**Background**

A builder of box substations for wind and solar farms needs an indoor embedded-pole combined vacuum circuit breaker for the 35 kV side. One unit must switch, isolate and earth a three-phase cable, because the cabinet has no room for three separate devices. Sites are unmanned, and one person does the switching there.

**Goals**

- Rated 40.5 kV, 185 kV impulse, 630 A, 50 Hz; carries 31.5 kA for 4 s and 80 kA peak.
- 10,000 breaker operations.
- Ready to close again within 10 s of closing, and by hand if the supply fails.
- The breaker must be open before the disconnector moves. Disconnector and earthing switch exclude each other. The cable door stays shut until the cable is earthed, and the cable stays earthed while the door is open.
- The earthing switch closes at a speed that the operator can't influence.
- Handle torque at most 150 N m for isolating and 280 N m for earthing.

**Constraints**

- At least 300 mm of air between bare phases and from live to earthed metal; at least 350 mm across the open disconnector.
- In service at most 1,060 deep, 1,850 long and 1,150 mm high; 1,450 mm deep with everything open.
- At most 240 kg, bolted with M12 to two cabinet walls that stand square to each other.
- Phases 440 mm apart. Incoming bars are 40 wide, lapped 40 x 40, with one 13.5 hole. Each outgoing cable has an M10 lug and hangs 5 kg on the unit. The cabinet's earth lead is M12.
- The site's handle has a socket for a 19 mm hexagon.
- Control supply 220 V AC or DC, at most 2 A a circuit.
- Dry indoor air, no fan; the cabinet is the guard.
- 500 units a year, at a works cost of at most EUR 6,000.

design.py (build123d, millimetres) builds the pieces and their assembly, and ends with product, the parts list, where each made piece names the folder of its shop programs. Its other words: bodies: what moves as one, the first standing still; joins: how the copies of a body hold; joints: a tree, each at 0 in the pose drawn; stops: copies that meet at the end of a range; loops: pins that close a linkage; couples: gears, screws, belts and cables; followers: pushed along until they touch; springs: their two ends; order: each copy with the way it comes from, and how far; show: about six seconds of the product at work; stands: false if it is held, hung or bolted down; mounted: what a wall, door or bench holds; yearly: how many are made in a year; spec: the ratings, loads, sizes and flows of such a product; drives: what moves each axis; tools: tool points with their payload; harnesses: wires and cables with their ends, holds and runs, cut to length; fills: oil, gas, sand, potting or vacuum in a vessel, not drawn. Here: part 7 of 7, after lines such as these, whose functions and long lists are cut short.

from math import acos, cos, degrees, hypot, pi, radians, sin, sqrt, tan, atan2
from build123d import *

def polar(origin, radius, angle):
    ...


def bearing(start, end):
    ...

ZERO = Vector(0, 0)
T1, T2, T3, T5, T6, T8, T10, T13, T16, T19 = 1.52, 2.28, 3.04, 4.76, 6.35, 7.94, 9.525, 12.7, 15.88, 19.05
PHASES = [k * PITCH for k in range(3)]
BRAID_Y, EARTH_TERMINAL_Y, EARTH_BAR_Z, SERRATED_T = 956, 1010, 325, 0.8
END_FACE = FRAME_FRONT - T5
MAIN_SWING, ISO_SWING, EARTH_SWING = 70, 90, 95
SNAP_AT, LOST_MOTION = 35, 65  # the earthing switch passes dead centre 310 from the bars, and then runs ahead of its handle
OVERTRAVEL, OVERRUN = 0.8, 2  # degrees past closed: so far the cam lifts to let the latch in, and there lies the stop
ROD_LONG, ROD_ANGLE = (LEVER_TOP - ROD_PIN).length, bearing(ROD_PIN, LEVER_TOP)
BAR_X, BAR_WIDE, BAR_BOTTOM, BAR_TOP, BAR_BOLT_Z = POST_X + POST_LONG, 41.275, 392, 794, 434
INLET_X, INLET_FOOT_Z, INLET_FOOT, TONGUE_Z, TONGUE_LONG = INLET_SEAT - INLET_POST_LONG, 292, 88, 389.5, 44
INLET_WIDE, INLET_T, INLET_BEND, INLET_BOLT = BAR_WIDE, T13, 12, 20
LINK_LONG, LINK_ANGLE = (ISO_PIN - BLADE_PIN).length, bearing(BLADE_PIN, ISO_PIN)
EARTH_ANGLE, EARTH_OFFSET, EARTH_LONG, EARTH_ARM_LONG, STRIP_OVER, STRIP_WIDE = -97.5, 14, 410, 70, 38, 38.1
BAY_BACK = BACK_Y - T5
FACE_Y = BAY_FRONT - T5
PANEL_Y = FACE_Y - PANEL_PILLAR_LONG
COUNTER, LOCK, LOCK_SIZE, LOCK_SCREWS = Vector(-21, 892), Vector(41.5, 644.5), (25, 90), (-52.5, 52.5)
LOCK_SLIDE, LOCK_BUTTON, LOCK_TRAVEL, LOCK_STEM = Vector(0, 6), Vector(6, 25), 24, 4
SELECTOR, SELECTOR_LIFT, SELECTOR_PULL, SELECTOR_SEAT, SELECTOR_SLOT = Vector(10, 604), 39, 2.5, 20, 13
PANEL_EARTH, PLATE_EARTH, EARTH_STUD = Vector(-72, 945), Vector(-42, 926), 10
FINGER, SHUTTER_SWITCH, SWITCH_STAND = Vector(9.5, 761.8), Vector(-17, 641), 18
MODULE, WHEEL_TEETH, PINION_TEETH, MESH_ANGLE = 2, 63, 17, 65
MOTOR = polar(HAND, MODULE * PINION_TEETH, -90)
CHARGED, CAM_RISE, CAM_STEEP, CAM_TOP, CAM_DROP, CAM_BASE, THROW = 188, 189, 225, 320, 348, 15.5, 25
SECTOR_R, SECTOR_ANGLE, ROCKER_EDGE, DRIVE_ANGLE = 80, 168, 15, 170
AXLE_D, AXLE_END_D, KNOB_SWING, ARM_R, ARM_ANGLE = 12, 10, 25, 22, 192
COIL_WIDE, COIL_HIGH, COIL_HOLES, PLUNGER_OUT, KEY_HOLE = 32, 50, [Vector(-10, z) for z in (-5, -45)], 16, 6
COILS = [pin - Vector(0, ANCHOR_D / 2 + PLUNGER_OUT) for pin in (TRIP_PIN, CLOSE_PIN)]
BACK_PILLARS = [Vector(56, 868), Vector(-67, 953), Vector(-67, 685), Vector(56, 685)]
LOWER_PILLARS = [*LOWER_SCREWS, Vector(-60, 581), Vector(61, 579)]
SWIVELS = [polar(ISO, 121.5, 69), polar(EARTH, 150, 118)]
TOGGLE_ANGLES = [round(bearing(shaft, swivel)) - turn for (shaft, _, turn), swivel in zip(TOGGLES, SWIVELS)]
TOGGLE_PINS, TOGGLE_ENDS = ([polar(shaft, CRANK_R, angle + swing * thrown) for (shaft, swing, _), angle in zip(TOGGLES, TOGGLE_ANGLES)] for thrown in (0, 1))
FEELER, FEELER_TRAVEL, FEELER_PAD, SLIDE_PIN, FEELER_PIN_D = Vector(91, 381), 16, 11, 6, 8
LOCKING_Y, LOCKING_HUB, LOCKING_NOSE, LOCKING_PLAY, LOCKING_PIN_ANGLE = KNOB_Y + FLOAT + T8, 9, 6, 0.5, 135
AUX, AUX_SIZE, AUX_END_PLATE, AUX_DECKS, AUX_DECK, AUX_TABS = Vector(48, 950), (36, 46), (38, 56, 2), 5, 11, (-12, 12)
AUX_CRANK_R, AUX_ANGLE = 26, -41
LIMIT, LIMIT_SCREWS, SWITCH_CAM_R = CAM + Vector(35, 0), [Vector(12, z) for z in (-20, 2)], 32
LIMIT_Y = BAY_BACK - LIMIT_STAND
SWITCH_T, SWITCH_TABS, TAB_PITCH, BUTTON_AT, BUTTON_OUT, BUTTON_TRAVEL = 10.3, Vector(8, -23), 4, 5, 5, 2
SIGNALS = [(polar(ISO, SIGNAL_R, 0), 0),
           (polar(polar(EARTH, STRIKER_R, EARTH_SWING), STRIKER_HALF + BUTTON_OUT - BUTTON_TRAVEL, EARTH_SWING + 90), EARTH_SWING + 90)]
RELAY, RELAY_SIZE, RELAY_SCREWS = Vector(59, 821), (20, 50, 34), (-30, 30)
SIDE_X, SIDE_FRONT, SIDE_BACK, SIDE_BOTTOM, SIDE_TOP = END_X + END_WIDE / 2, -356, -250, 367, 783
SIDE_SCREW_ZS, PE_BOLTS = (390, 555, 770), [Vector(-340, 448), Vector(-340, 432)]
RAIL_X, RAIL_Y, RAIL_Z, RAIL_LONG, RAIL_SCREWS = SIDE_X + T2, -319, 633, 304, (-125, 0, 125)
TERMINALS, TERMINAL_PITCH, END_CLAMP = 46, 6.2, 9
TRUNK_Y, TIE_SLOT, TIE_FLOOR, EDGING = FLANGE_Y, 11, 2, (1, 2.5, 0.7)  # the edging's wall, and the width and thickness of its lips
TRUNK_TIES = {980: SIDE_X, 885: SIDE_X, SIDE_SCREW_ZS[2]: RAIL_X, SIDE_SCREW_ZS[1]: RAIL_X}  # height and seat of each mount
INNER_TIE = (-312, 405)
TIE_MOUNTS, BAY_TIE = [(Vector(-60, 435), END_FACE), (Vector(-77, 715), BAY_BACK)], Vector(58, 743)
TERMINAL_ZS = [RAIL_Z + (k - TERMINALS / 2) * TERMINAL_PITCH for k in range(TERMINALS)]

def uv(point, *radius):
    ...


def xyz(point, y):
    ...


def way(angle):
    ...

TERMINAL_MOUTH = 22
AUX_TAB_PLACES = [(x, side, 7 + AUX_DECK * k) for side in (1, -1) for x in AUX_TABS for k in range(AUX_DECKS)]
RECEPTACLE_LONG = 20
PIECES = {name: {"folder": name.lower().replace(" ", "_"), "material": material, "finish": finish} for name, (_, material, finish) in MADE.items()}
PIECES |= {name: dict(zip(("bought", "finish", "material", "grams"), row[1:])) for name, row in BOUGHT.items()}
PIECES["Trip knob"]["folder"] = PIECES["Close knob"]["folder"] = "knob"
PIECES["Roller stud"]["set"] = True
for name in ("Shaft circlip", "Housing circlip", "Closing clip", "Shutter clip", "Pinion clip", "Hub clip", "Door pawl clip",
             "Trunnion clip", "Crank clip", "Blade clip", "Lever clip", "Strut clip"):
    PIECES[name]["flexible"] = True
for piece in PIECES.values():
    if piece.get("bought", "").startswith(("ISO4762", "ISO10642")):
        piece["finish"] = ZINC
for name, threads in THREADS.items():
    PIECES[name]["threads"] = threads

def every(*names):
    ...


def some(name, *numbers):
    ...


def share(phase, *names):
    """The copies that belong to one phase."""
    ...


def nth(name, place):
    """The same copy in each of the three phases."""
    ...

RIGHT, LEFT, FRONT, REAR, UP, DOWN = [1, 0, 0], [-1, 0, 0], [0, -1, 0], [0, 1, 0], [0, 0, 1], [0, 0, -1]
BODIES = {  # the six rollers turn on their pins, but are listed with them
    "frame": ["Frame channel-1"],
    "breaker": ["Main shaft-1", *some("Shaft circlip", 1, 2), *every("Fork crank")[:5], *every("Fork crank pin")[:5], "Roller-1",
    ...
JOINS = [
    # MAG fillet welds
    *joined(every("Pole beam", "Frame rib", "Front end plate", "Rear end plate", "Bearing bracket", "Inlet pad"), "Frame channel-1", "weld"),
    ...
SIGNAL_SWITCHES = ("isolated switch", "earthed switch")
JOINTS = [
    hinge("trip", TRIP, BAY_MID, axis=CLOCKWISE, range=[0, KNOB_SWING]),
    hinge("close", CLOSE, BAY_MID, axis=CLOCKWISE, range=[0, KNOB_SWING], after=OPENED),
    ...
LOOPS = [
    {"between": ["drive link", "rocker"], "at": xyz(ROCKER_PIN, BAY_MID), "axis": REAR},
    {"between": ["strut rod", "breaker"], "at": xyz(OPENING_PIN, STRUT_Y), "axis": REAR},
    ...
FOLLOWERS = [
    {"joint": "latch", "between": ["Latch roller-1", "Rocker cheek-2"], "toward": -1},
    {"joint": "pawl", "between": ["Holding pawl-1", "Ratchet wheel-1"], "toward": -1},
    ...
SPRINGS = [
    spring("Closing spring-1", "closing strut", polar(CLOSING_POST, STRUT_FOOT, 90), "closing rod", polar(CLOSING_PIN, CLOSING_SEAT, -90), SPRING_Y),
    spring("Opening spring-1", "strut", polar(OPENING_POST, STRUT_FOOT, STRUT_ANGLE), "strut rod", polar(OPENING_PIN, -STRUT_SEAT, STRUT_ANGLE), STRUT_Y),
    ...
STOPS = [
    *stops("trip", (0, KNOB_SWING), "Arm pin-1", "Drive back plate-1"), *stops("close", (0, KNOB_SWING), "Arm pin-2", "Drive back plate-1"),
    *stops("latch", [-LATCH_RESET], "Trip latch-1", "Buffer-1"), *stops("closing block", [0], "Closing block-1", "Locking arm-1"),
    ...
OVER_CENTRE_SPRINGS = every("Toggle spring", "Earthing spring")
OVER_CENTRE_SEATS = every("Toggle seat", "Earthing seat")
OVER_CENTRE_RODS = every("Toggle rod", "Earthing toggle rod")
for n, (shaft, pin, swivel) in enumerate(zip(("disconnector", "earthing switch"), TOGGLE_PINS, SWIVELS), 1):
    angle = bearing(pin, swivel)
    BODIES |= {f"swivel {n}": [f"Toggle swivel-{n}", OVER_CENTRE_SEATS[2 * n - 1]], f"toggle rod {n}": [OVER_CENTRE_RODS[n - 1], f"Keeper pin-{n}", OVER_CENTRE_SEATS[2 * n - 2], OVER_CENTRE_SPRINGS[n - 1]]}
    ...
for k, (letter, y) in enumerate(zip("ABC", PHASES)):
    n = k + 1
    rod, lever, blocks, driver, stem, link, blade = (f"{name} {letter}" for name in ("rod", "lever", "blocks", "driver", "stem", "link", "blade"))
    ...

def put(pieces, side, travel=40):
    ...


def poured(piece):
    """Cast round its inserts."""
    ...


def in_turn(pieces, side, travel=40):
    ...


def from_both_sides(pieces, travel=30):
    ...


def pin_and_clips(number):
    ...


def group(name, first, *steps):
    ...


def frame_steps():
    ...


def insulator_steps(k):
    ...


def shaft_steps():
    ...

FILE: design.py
def head_steps(k):
    n = k + 1
    nuts, trunnions = share(k, "Rod nut"), share(k, "Trunnion")
    return [
        group(f"head {n}", f"Head base-{n}", *from_both_sides(share(k, "Front head cheek", "Rear head cheek")), *from_both_sides(share(k, "Cheek screw"))),
        put(f"@head {n}", RIGHT, 60), put(share(k, "Head screw"), RIGHT, 180),
        group(f"foil link {n}", f"Foil link-{n}", put(f"Foil clamp-{n}", FRONT)), put(f"@foil link {n}", RIGHT, 140),
        *in_turn(share(k, "Foil washer", "Spring plate", "Push rod", "Outgoing bar", "Bar block"), RIGHT, 160), *from_both_sides(share(k, "Bar block screw")),
        put([f"Cable washer-{n}", *share(k, "Terminal washer")[:2]], RIGHT, 110), *in_turn([share(k, "Foil clamp washer"), share(k, "Foil clamp screw")], RIGHT, 110),
        put(share(k, "Terminal screw", "Cable screw"), RIGHT), put(f"Cable nut-{n}", LEFT),
        *in_turn(share(k, "Contact spring", "Spring seat"), RIGHT, 130),
        group(f"drive rod {n}", share(k, "Rod eye", "Rod stud"), poured(f"Drive rod-{n}"), *in_turn([nuts[0], trunnions[1], nuts[1]], way(ROD_ANGLE), 90),
              put(share(k, "Pole lever")[1], REAR), put(trunnions[0], FRONT), put(share(k, "Pole lever")[0], FRONT),
              *from_both_sides(share(k, "Sliding block")), *from_both_sides(share(k, "Trunnion clip"))),
        put(f"@drive rod {n}", RIGHT, 90), *in_turn(share(k, "Wipe nut"), RIGHT, 60), put(share(k, "Lever spacer"), UP),
        put(f"Lever pin-{n}", FRONT, 100), *from_both_sides(share(k, "Lever clip"), 10), *pin_and_clips(2 * n - 1),
        group(f"end block {n}", f"Head end block-{n}", put(f"Tail bush-{n}", RIGHT)), put(f"@end block {n}", RIGHT), *from_both_sides(share(k, "End block screw")),
    ]


def blade_steps(k):
    n = k + 1
    blades, springs, washers, sleeves = (share(k, name) for name in ("Disconnector blade", "Blade spring", "Grip washer", "Link sleeve"))
    return [
        group(f"link {n}", share(k, "Link eye", "Link rod"), poured(f"Disconnector link-{n}")), put(f"@link {n}", way(LINK_ANGLE + 180), 180),
        *pin_and_clips(2 * n), put(blades[1], REAR), put(f"Hinge bolt-{n}", REAR, 80), put(sleeves[1], LEFT),
        *in_turn([share(k, "Blade spacer", "Blade stop tube", "Blade pin"), sleeves[0], blades[0]], FRONT, 60), put([springs[0], *share(k, "Blade spacer bolt", "Blade grip bolt")], FRONT, 80),
        *in_turn(share(k, "Hinge washer", "Hinge nut"), FRONT), *in_turn([springs[1], washers[0], share(k, "Blade nut")], REAR),
        *from_both_sides(share(k, "Blade clip"), 10),
        *from_both_sides(share(k, "Earthing blade"), 20), put(share(k, "Earthing blade screw"), FRONT, 70),
        *[{"put": [copy], "path": [[0, 12, 0], [80, 0, 0]]} for copy in share(k, "Earthing blade washer", "Earthing blade nut")],
        put(share(k, "Earthing spacer", "Earthing stop tube"), RIGHT),
        put(share(k, "Earthing spacer bolt", "Earthing grip bolt"), REAR, 90), *in_turn([springs[2], washers[1], share(k, "Earthing nut")], FRONT),
    ]


def earth_steps():
    return [
        *in_turn(["Shorting strip-1", every("Strip washer"), every("Strip bolt")], way(EARTH_ANGLE - 90)),
        *in_turn(["Earth link-1", "Earth lead washer-4", "Earth lead bolt-4"], way(EARTH_ANGLE + 90), 50),
        put("Earth lead bolt-3", way(EARTH_ANGLE + 90), 50),
        *[{"put": [copy], "path": [xyz(polar(ZERO, 27, EARTH_ANGLE - 90), 0), [0, 45, 0], [100, 0, 0]]} for copy in ("Earth lead washer-3", "Earth lead nut-3")],
    ]


def drive_steps():
    return [
        put([*some("Drive pillar", 1, 2, 3, 4), *every("Board spacer", "Relay")], FRONT),
        put("Rectifier board-1", FRONT), put([*every("Board screw"), *some("Ear screw", 3, 4)], FRONT), put(every("Long pillar"), FRONT),
        *[{"put": [nut], "path": [[0, 12, 0], [450 if pillar.X > 0 else -450, 0, 0]]}
          for nut, pillar in zip(every("Drive pillar nut")[:4] + every("Long pillar nut"), BACK_PILLARS + LOWER_PILLARS)],
        group("auxiliary crank", "Auxiliary crank-1", put("Auxiliary pin-1", REAR)),
        group("trip shaft", "Trip shaft-1", put("Release arm-1", REAR), put("Arm pin-1", REAR, 50)),
        group("close shaft", "Close shaft-1", put("Release arm-2", REAR), put("Closing prop-1", FRONT, 70), put("Arm pin-2", REAR, 50)),
        group("drive crank", "Fork crank-5", put("Drive link-1", LEFT), *pin_and_clips(8)),
        group("cam roller", "Cam roller-1", put("Roller bearing-1", FRONT)),
        group("rocker", "Rocker shaft-1", *in_turn(["Rocker cheek-2", "Rocker spacer-2"], REAR),
              *in_turn([every("Rocker pin", "Roller pin"), "@cam roller", "@drive crank", "Rocker cheek-1", "Rocker spacer-1"], FRONT, 70), put("Closing cam-1", DOWN, 60)),
        group("latch", "Latch axle-1", put("Trip latch-1", REAR), *in_turn(["Arm pin-3", "Latch roller-1", "Roller stud-1"], FRONT, 50)),
        group("pawl", "Latch axle-2", put("Holding pawl-1", FRONT), put("Pawl pin-1", REAR)),
        group("ratchet", "Ratchet wheel-1", *in_turn(["Catch roller-1", "Roller stud-2"], REAR)),
        group("closing strut", "Closing rod-1", put("Eye bush-1", FRONT),
              *in_turn(["Closing seat-1", "Closing spring-1", "Closing guide-1", "Keeper washer-2", "Keeper screw-2"], DOWN, 210)),
        group("drive", "Drive back plate-1", *in_turn(["Plate housing-1", "Shaft bush-11", "Plate bush-1", "Charging bush-1", some("Drive pillar", 5, 6, 7, 8)], FRONT),
              put(every("Drive pillar nut")[4:], REAR), *in_turn(["Needle housing-1", "Cam bearing-1", *every("Buffer pin", "Buffer"), every("Switch spacer")], FRONT),
              *in_turn([every("Gear motor", "Motor shaft"), every("Auxiliary switch", "Auxiliary spindle"), ["Limit switch-1", "Limit switch button-1"],
                        [*some("Limit switch screw", 1, 2), "Cam shaft-1", "Charging shaft-1"], "@trip shaft", "@latch", "Switch cam-1", "Cam spacer-1", "@rocker", "Cam spacer-2",
                        "@close shaft", *[[f"Solenoid-{n}", f"Solenoid plunger-{n}"] for n in (1, 2)], every("Coil screw"), "@ratchet", "@pawl"], FRONT, 120),
              *in_turn([every("Unit screw"), *every("Charging wheel", "Wheel washer", "Wheel bolt", "Spring post", "Hand pinion", "Pinion"), "@auxiliary crank",
                        "Auxiliary fork-1", "Flag washer-3", "Flag screw-3"], REAR), put(every("Pinion clip"), RIGHT, 15), *in_turn(["@closing strut", "Closing clip-1"], REAR)),
        put("@drive", FRONT, 160), put(some("Pillar screw", 1, 2, 3, 4), FRONT, 100), put("Auxiliary crank pin-1", way(AUX_ANGLE + 90), 45),
        put("Fork crank pin-5", way(DRIVE_ANGLE - 90), 45), put("Closing clip-2", FRONT, 20),
        *in_turn([some("Tie mount", 1, 2, 3), some("Tie mount screw", 1, 2, 3)], FRONT, 180),
        group("front plate", "Drive front plate-1", *in_turn([["Plate bush-2", "Charging bush-2", "Needle housing-2", *every("Anchor pin")], "Cam bearing-2"], REAR),
              *in_turn([["Counter-1", "Block anchor pin-1", *some("Panel pillar", 1, 2)], some("Ear screw", 1, 2), "Panel earth lock washer-2", "Panel earth screw-1"], FRONT), put(every("Panel pillar nut"), REAR)),
        put("@front plate", FRONT, 90), put(some("Pillar screw", 5, 6, 7, 8), FRONT), put([*some("Return spring", 1, 2), *every("Trip spring", "Latch spring")], LEFT, 10),
        put("Locking arm-1", FRONT), put("Locking arm pin-1", way(LOCKING_PIN_ANGLE + 180), 25),
        group("closing block", "Closing block-1", put("Block pin-1", REAR)), put("@closing block", FRONT), put("Return spring-3", DOWN, 10),
        group("position flag", "Position flag-1", put("Flag pin-1", REAR)),
        *in_turn(["Charge flag-1", "Flag washer-1", "Flag screw-1", "@position flag", "Flag washer-2", "Flag screw-2"], FRONT),
    ]


def interlock_steps():
    toggles = [step for n, (pin, swivel, angle) in enumerate(zip(TOGGLE_PINS, SWIVELS, TOGGLE_ANGLES), 1) for step in (
        group(f"toggle {n}", OVER_CENTRE_RODS[n - 1], put(f"Fork crank-{n + 5}", way(angle + 180)), *pin_and_clips(n + 8),
              *in_turn([OVER_CENTRE_SEATS[2 * n - 2], OVER_CENTRE_SPRINGS[n - 1], OVER_CENTRE_SEATS[2 * n - 1], f"Toggle swivel-{n}"], way(bearing(pin, swivel)), 100),
              put(f"Keeper pin-{n}", FRONT, 50)),
        put(f"@toggle {n}", FRONT, 180), put(f"Fork crank pin-{n + 5}", way(angle - 90), 45))]
    return [
        *toggles,
        group("door feeler", "Door feeler-1", put(["Feeler pin-1", "Feeler hook pin-1"], FRONT)),
        group("interlock plate", "Interlock plate-1", put(["Door bolt pin-1", "Door pawl stud-1", *some("Feeler pin", 2, 3)], FRONT),
              *in_turn([some("Plate housing", 2, 3), some("Shaft bush", 12, 13)], REAR),
              *in_turn([every("Feeler anchor pin", "Stop screw"), "Door bolt-1", "@door feeler", "Door pawl-1"], FRONT), put("Door pawl clip-1", LEFT, 15),
              put("Feeler spring-1", FRONT, 10), put("Bolt guide-1", RIGHT, 100),
              put("Door bolt screw-1", FRONT), put(every("Bolt guide screw", "Stop nut", "Door bolt nut"), REAR),
              *in_turn([every("Stand spacer"), ["Limit switch-2", "Limit switch button-2"], every("Stand screw")], FRONT)),
        put("@interlock plate", FRONT, 60), put([*some("Pillar screw", 9, 10), *some("Panel pillar", 3, 4)], FRONT),
        group("earthing disc", "Earthing disc-1", put("Door bolt pin-2", REAR), put(every("Handle dog"), FRONT)),
        *in_turn(["Disconnector disc-1", "@earthing disc", "Handle hub-1"], FRONT), put(every("Disc circlip", "Hub clip"), LEFT),
        *in_turn([every("Shaft flag", "Safe flag"), every("Shaft flag screw")], FRONT),
    ]


def finishing_steps():
    return [
        group("terminal bracket", "Terminal bracket-1", *in_turn([every("Protective earth lock washer", "DIN rail"), every("Protective earth bolt", "Rail screw")], RIGHT),
              *in_turn([every("Protective earth nut", "Rail nut", "Edging"), "Tie mount-4", "Tie mount screw-4"], LEFT)),
        *in_turn(["@terminal bracket", every("Tie mount")[4:], [*every("Tie mount screw")[4:], *every("Terminal bracket screw")]], RIGHT),
        *in_turn(["End clamp-1", *every("Terminal block"), "End clamp-2"], UP, RAIL_LONG + 10),
        put(every("Receptacle")[:10], UP, 10), put(every("Receptacle")[10:], DOWN, 8),
        put(every("Trip knob", "Close knob"), FRONT), put("Knob pin-1", LEFT), put("Knob pin-2", LEFT, 140),
        group("shutter", "Shutter-1", put("Shaft lock-1", REAR)),
        group("panel", "Panel-1", *in_turn([every("Shutter stud", "Panel earth stud"), "@shutter", every("Panel lock", "Lock slide", "Lock bolt", "Lock button")], REAR),
              put(every("Shutter clip"), LEFT, 15), *in_turn(["Panel earth lock washer-1", "Panel earth nut-1"], REAR),
              *in_turn([every("Lock screw"), "Selector knob-1", "Selector spring-1", "Selector stem-1"], FRONT), put("Selector nut-1", REAR)),
        *in_turn(["@panel", every("Panel washer"), every("Panel screw")], FRONT),
    ]


ORDER = [
    *frame_steps(), *[step for k in range(3) for step in insulator_steps(k)], *shaft_steps(),
    *[step for k in range(3) for step in head_steps(k) + blade_steps(k)],
    *earth_steps(), *drive_steps(), *interlock_steps(), *finishing_steps(),
]


# ======== Wiring
# Three fused supplies of 220 V AC or DC come from the cabinet to the terminals, and each has its varistor on the rectifier board:
# motor 0.5 A, through the board's bridge and the limit switch; tripping 1.7 A, through make contact 1; closing 1.7 A, through the shutter's switch, the
# anti-pumping relay, the limit switch (spring charged), the earthed switch (not earthed) and break contact 1 to coil and counter.
# Make contact 2 picks the relay up, and it holds itself while the closing order lasts. The motor has a freewheel diode;
# coils, relay and counter have their rectifiers built in, behind the contacts, and freewheel through them.
# The other seven contacts, and the switches on both hand shafts, are wired out as signals.
# The panel lock, 220 V 0.02 A, is fed by the cabinet's voltage detector.
BOARD_PLUGS = {  # net and far end of each pin
    "J1": [(f"{supply}_{pole}", None) for supply in ("MOTOR", "TRIP", "CLOSE") for pole in "LN"],
    "J2": [("TRIP_ON", "make 1 bottom.1"), ("TRIP_L", "make 1 top.1"), ("CLOSE_FREE", "make 2 top.1"), ("CLOSE_HOLD", "make 2 bottom.1"),
           ("CLOSE_N", "counter.2"), ("CLOSE_ON", "counter.1"), ("CLOSE_ON", "break 1 bottom.1"), ("CLOSE_READY", "break 1 top.1")],
    "J3": [("MOTOR_ON", "limit switch.4"), ("MOTOR_PLUS", "limit switch.3"), ("CLOSE_FREE", "relay.1"), ("CLOSE_HOLD", "relay.2"), ("CLOSE_HOLD", "relay.4"),
           ("CLOSE_N", "relay.5"), ("CLOSE_N", "close coil.2"), ("CLOSE_ON", "close coil.1"), ("CLOSE_READY", "earthed switch.2")],
    "J4": [("MOTOR_MINUS", "motor.2"), ("MOTOR_ON", "motor.1"), ("TRIP_N", "trip coil.2"), ("TRIP_ON", "trip coil.1"),
           ("CLOSE_L", "shutter switch.3"), ("CLOSE_FREE", "shutter switch.4")],
}  # the relay's tags: common, make, break, and the coil's two; a micro switch breaks 1-2 and makes 3-4 when it is pressed
CLOSING_INTERLOCKS = [("CLOSE_ONCE", "relay.3", "limit switch.1"), ("CLOSE_CHARGED", "limit switch.2", "earthed switch.1")]
PLUG_PLACES = {"J1": (0, 33, 0), "J2": (12.54, -33, 0), "J3": (10, -16, 0), "J4": (-43, -7, -90)}  # middle and turn on the board
CIRCUIT_AMPS = {"MOTOR": 0.5, "TRIP": 1.7, "CLOSE": 1.7}
WIRE, TERMINAL_GROUPS, GROUP_SIZE = "1 mm2 black", (38, 32, 26, 20, 14), 6
MOUTH_X, MOUTH_Y, TRUNK_OUT = RAIL_X + TERMINAL_MOUTH, RAIL_Y + 21.25, 17
OVER, UNDER = [14, -336, 1011], [70, -356, 877]  # where the leads of the auxiliary switch gather


def wire_end(on, by, at, out, row, pitch=TAB_PITCH):
    return {"on": on, "by": by, "at": at, "out": out, "row": row, "pitch": pitch}

def terminal_z(number):
    return TERMINAL_ZS[number - 1] + TERMINAL_PITCH / 2


def ferrules(number, count):
    """Into the rear mouths of so many terminals, from this one downward."""
    middle = (terminal_z(number) + terminal_z(number - count + 1)) / 2
    return wire_end(f"Terminal block-{number - count // 2}", "ferrule", [MOUTH_X, MOUTH_Y, middle], REAR, DOWN, TERMINAL_PITCH)


def switch_tabs(number, switch, y, angle):
    middle, level = switch + SWITCH_TABS.rotate(Axis.Z, angle), y - BUTTON_AT
    pins = {str(pin): xyz(polar(middle, (pin - 2.5) * TAB_PITCH, angle), level) for pin in range(1, 5)}
    return wire_end(f"Limit switch-{number}", "spade 2.8", xyz(middle, level), way(angle - 90), way(angle)) | {"pins": pins}


def board_plug(ref):
    return {"board": "Rectifier board-1", "ref": ref}


def plug_leads(ref):
    return [(net, end or f"{ref}.{pin}", CIRCUIT_AMPS[net.split("_")[0]]) for pin, (net, end) in enumerate(BOARD_PLUGS[ref], 1)]


def breakout(at, direction=DOWN):
    return {"at": at, "along": direction}


def tied(to, at, direction=DOWN):
    return {"tie": to, **breakout(at, direction)}


def sleeved(*via):
    return {"via": list(via), "cover": "sleeve"}


def contact_leads(contacts):
    return [(f"{contact} {end}".upper(), f"{contact} {end}.1", 1) for contact in contacts for end in ("top", "bottom")]


def wires_to(end, leads):
    return [[net, start, f"{end}.{pin}", WIRE, amps] for pin, (net, start, amps) in enumerate(leads, 1)]


AUX_ENDS = {
    f"{'make' if x < 0 else 'break'} {n % AUX_DECKS + 1} {'top' if side > 0 else 'bottom'}":
        {"on": "Auxiliary switch-1", "drawn": f"Receptacle-{n + 1}", "by": "spade 4.8", "out": [0, 0, side],
         "at": xyz(AUX + Vector(x, side * (AUX_SIZE[1] / 2 + RECEPTACLE_LONG)), BAY_BACK - z)}
    for n, (x, side, z) in enumerate(AUX_TAB_PLACES)}
DETOURS = {"make 5 bottom": [54, [35, -360, 894]]}  # round the stud of the panel's pillar
AUX_RUNS = [[name, *DETOURS.get(name, [round((Vector(*end["at"]) - Vector(*place)).length + 8)]), hold] for name, end in AUX_ENDS.items()
            for hold, place in [("over", OVER) if "top" in name else ("under", UNDER)]]
OWN_CONTACTS = ["make 1", "break 1", "make 2"]
SIGNAL_CONTACTS = [name for kind in ("make", "break") for deck in range(AUX_DECKS) if (name := f"{kind} {deck + 1}") not in OWN_CONTACTS]
OUTSIDE = [*plug_leads("J1"), *[(f"LOCK {pin}", f"lock.{pin}", 0.02) for pin in (1, 2)], *contact_leads(SIGNAL_CONTACTS),
           *[(f"{name} {pin}".upper(), f"{name}.{pin}", 1) for name in SIGNAL_SWITCHES for pin in (3, 4)]]
GROUPS = [OUTSIDE[k:k + GROUP_SIZE] for k in range(0, len(OUTSIDE), GROUP_SIZE)]

CONTROL_HARNESS = {
    "name": "Control", "after": f"Receptacle-{len(AUX_TAB_PLACES)}",
    "ends": {
        **AUX_ENDS, **{f"terminals {k}": ferrules(number, len(leads)) for k, (number, leads) in enumerate(zip(TERMINAL_GROUPS, GROUPS), 1)},
        "earth terminals": ferrules(2, 2),
        **{f"earth bolt {n}": wire_end(f"Protective earth bolt-{n}", "ring M5", [RAIL_X + SERRATED_T, *uv(bolt)], REAR, RIGHT) for n, bolt in enumerate(PE_BOLTS, 1)},
        **{name: switch_tabs(n, switch, END_FACE, angle) for n, (name, (switch, angle)) in enumerate(zip(SIGNAL_SWITCHES, SIGNALS), 3)},
        **{ref: board_plug(ref) for ref in ("J1", "J2", "J3")},
        "relay": wire_end("Relay-1", "solder", xyz(RELAY + Vector(10, 0), END_FACE - 31), RIGHT, DOWN, 5),
        "counter": wire_end("Counter-1", "lead", xyz(COUNTER + Vector(0, 10), FACE_Y - 15), UP, RIGHT),
        "limit switch": switch_tabs(1, LIMIT, LIMIT_Y, 0),
        "close coil": wire_end("Solenoid-2", "lead", xyz(COILS[1] + Vector(COIL_WIDE, -COIL_HIGH) / 2, BAY_BACK - 18), RIGHT, DOWN),
        "lock": wire_end("Panel lock-1", "screw", xyz(LOCK + Vector(0, 25), PANEL_Y + 20), REAR, RIGHT, 6),
    },
    "holds": {
        "under": breakout(UNDER, [0.3, -1, 0]), "face": breakout([48, -394, 945], [-0.5, 0, 1]), "over": breakout(OVER, REAR),
        "fork": breakout([97, -270, 805]), "tie 4": tied("Tie mount-4", [SIDE_X - 15, INNER_TIE[0], INNER_TIE[1] - TIE_SLOT]),
        **{f"tie {n}": tied(f"Tie mount-{n}", [x + TRUNK_OUT, TRUNK_Y, z - TIE_SLOT]) for n, (z, x) in enumerate(TRUNK_TIES.items(), 5)},
        **{f"branch {k}": breakout([RAIL_X + TRUNK_OUT, TRUNK_Y, terminal_z(number)]) for k, number in enumerate(TERMINAL_GROUPS, 1)},
        "foot": breakout([RAIL_X + TRUNK_OUT, TRUNK_Y, 515]), "window": breakout([94, -290, 463], [-1, -0.5, -1]), "split": breakout([40, -330, 369], [-1, 0, -1]),
        "tie 3": tied("Tie mount-3", xyz(BAY_TIE + Vector(6, -TIE_SLOT), BAY_BACK - 12)),
        "bay": breakout([65, -330, 753]), "bay foot": breakout([66, -329, 702]), "signals": breakout([56, -286, 465], LEFT),
    },
    "runs": [
        *AUX_RUNS, sleeved("under", 102, [71, -388, 887], "face", 116, [18, -380, 1003], "over"), ["face", 90, "counter"],
        sleeved("over", 180, [26, -298, 1011], [48, -288, 1021], [68, -288, 1030], [90, -284, 1017], "tie 5", 96, "tie 6", 70, "fork",
                47, "tie 7", 38, "branch 1", 38, "branch 2", 38, "branch 3", 38, "branch 4", 38, "branch 5", 31, "tie 8", 30, "foot", 62, "window", 85, "tie 4", 44, "split"),
        *[[f"branch {k}", 36, f"terminals {k}"] for k in range(1, len(GROUPS) + 1)],
        ["foot", 38, "earth terminals"], ["window", 47, "earth bolt 1"], ["window", 57, "earth bolt 2"],
        sleeved("window", 40, "signals"), ["signals", 53, "isolated switch"], ["signals", 110, [-10, -278, 490], "earthed switch"],
        ["split", 78, "J1"], ["split", 98, "J2"], ["split", 83, "J3"], ["fork", 35, "relay"],
        sleeved("fork", 110, [88, -302, 797], [72, -328, 791], "bay", 22, "tie 3", 31, "bay foot"),
        ["bay", 38, "limit switch"], ["bay foot", 45, "close coil"], ["bay foot", 112, [70, -352, 655], "lock"],
    ],
    "wires": [
        *[wire for k, leads in enumerate(GROUPS, 1) for wire in wires_to(f"terminals {k}", leads)],
        *[wire for ref in ("J2", "J3") for wire in wires_to(ref, plug_leads(ref))],
        *[[*link, WIRE, CIRCUIT_AMPS["CLOSE"]] for link in CLOSING_INTERLOCKS],
        *[["PE", f"earth terminals.{n}", f"earth bolt {n}.1", "2.5 mm2 green-yellow"] for n in (1, 2)],
    ],
}
MOTOR_HARNESS = {
    "name": "Motor", "after": CONTROL_HARNESS["after"],
    "ends": {
        "J4": board_plug("J4"),
        "shutter switch": switch_tabs(2, SHUTTER_SWITCH, FACE_Y - SWITCH_STAND, -90),
        "motor": wire_end("Gear motor-1", "lead", xyz(MOTOR + Vector(-12, -106), BAY_BACK - 12), DOWN, RIGHT),
        "trip coil": wire_end("Solenoid-1", "lead", xyz(COILS[0] - Vector(10, COIL_HIGH), BAY_BACK - 18), DOWN, FRONT),
    },
    "holds": {"fork": breakout([-44, -296, 540], UP), "side": breakout([-81, -320, 625], UP),
              **{f"tie {n}": tied(f"Tie mount-{n}", xyz(place - Vector(0, TIE_SLOT), y - 11), UP) for n, (place, y) in enumerate(TIE_MOUNTS, 1)}},
    "runs": [sleeved("J4", 125, [-56, -304, 365], "tie 1", 126, "fork", 112, [-43, -298, 590], "side", 85, "tie 2"),
             ["side", 140, [-80, -365, 665], [-76, -398, 657], "shutter switch"],
             ["tie 2", 64, [-84, -330, 735], "trip coil"], ["fork", 66, "motor"]],
    "wires": wires_to("J4", plug_leads("J4")),
}
PANEL_LEAD = {  # earths the panel, which carries the lock
    "name": "Panel lead",
    "ends": {"panel": wire_end("Panel earth stud-1", "ring M4", xyz(PANEL_EARTH, PANEL_Y + SERRATED_T), UP, REAR),
             "plate": wire_end("Panel earth screw-1", "ring M4", xyz(PLATE_EARTH, FACE_Y - SERRATED_T), UP, FRONT)},
    "runs": [["panel", 110, "plate"]],
    "wires": [["PE", "panel.1", "plate.1", "2.5 mm2 flex green-yellow"]],
}

product = {
    "name": "Indoor embedded-pole combined vacuum circuit breaker, 40.5 kV 630 A 31.5 kA",
    "yearly": 500,
    "pieces": PIECES,
    "bodies": BODIES,
    "joins": JOINS,
    "joints": JOINTS,
    "stops": STOPS,
    "loops": LOOPS,
    "followers": FOLLOWERS,
    "springs": SPRINGS,
    "couples": [
        {"follows": "charging shaft", "drive": "cam", "ratio": WHEEL_TEETH / PINION_TEETH, "between": ["Hand pinion-1", "Charging wheel-1"]},
        {"follows": "motor", "drive": "charging shaft", "ratio": -1, "between": ["Pinion-1", "Hand pinion-1"]},
    ],
    "drives": [
        {"joint": "cam", "by": ["Gear motor-1", "Motor shaft-1"], "rated": 52, "peak": 100, "speed": 24, "brake": False},
        {"joint": "trip plunger", "by": ["Solenoid-1", "Solenoid plunger-1"], "rated": 70, "peak": 70, "speed": 600, "brake": False},
        {"joint": "close plunger", "by": ["Solenoid-2", "Solenoid plunger-2"], "rated": 70, "peak": 70, "speed": 600, "brake": False},
    ],
    # The cables' ends hang on the outgoing bars.
    "tools": [{"on": bar, "at": [BAR_X + T10, y, BAR_BOLT_Z], "payload_kg": 5} for bar, y in zip(every("Outgoing bar"), PHASES)],
    "fills": [{"in": ceramic, "of": "vacuum", "litres": 1} for ceramic in nth("Ceramic", 0)],
    "stands": False,
    "mounted": ["Frame channel-1"],  # the rear bracket is bolted to a second wall, square to the first
    "harnesses": [CONTROL_HARNESS, MOTOR_HARNESS, PANEL_LEAD],
    "order": ORDER,
    "show": [
        {"move": {"cam": CHARGED}, "seconds": 0.6},
        {"move": {"trip": KNOB_SWING}, "seconds": 0.3},
        {"move": {"breaker": MAIN_SWING}, "seconds": 0.4},
        {"move": {"lock slide": LOCK_TRAVEL, "selector knob": SELECTOR_PULL}, "seconds": 0.2},
        {"move": {"selector": SELECTOR_LIFT}, "seconds": 0.3},
        {"move": {"disconnector": ISO_SWING}, "seconds": 1},
        {"move": {"earthing switch": SNAP_AT}, "seconds": 0.5},
        {"move": {"earthing switch": EARTH_SWING, "handle hub": SNAP_AT - EARTH_SWING}, "seconds": 0.3},
        {"move": {"door feeler": FEELER_TRAVEL}, "seconds": 0.2},
        {"move": {"door feeler": 0, "handle hub": -LOST_MOTION}, "seconds": 0.2},
        {"move": {"earthing switch": SNAP_AT}, "seconds": 0.7},
        {"move": {"earthing switch": 0, "handle hub": SNAP_AT - LOST_MOTION}, "seconds": 0.2},
        {"move": {"disconnector": 0, "handle hub": 0}, "seconds": 0.9},
        {"move": {"selector": 0}, "seconds": 0.3},
        {"move": {"lock slide": 0, "selector knob": 0}, "seconds": 0.2},
        {"move": {"close": KNOB_SWING}, "seconds": 0.3},
        {"move": {"cam": 260, "breaker": -OVERTRAVEL}, "seconds": 0.4},
        {"move": {"cam": 360, "trip": 0, "close": 0}, "seconds": 0.3},
        {"move": {"breaker": 0}, "seconds": 0.1},
    ],
    "spec": {
        "volts": 40500, "amps": 630, "hz": 50, "ka": 31.5, "bil_kv": 185, "watts_lost": 145, "cooling": "AN", "ip": "IP00",
        "grams": 218000,
        "size": [958, 1669, 1045],
        "mates": [["Incoming terminal-1", "bar end 40", [INLET_X - INLET_FOOT + INLET_BOLT, 0, INLET_FOOT_Z], DOWN], ["Cable screw-1", "stud M10"], ["DIN rail-1", "DIN rail"]],
        "work": [{"drive": "breaker", "by": "spring", "out": "stem A", "travel": 17}],
        # The handle's torque, and the short circuit's force on the middle phase.
        "loads": [{"joint": "disconnector", "newton_metres": 130}, {"joint": "earthing switch", "newton_metres": 250},
                  *[{"on": bar, "newtons": 1000, "way": REAR} for bar in ("Outgoing bar-2", "Incoming terminal-2")]],
        "swap": {"pull": [0, -1, 0], "grip": "Frame channel-1", "live": False, "tools": True},
    },
}
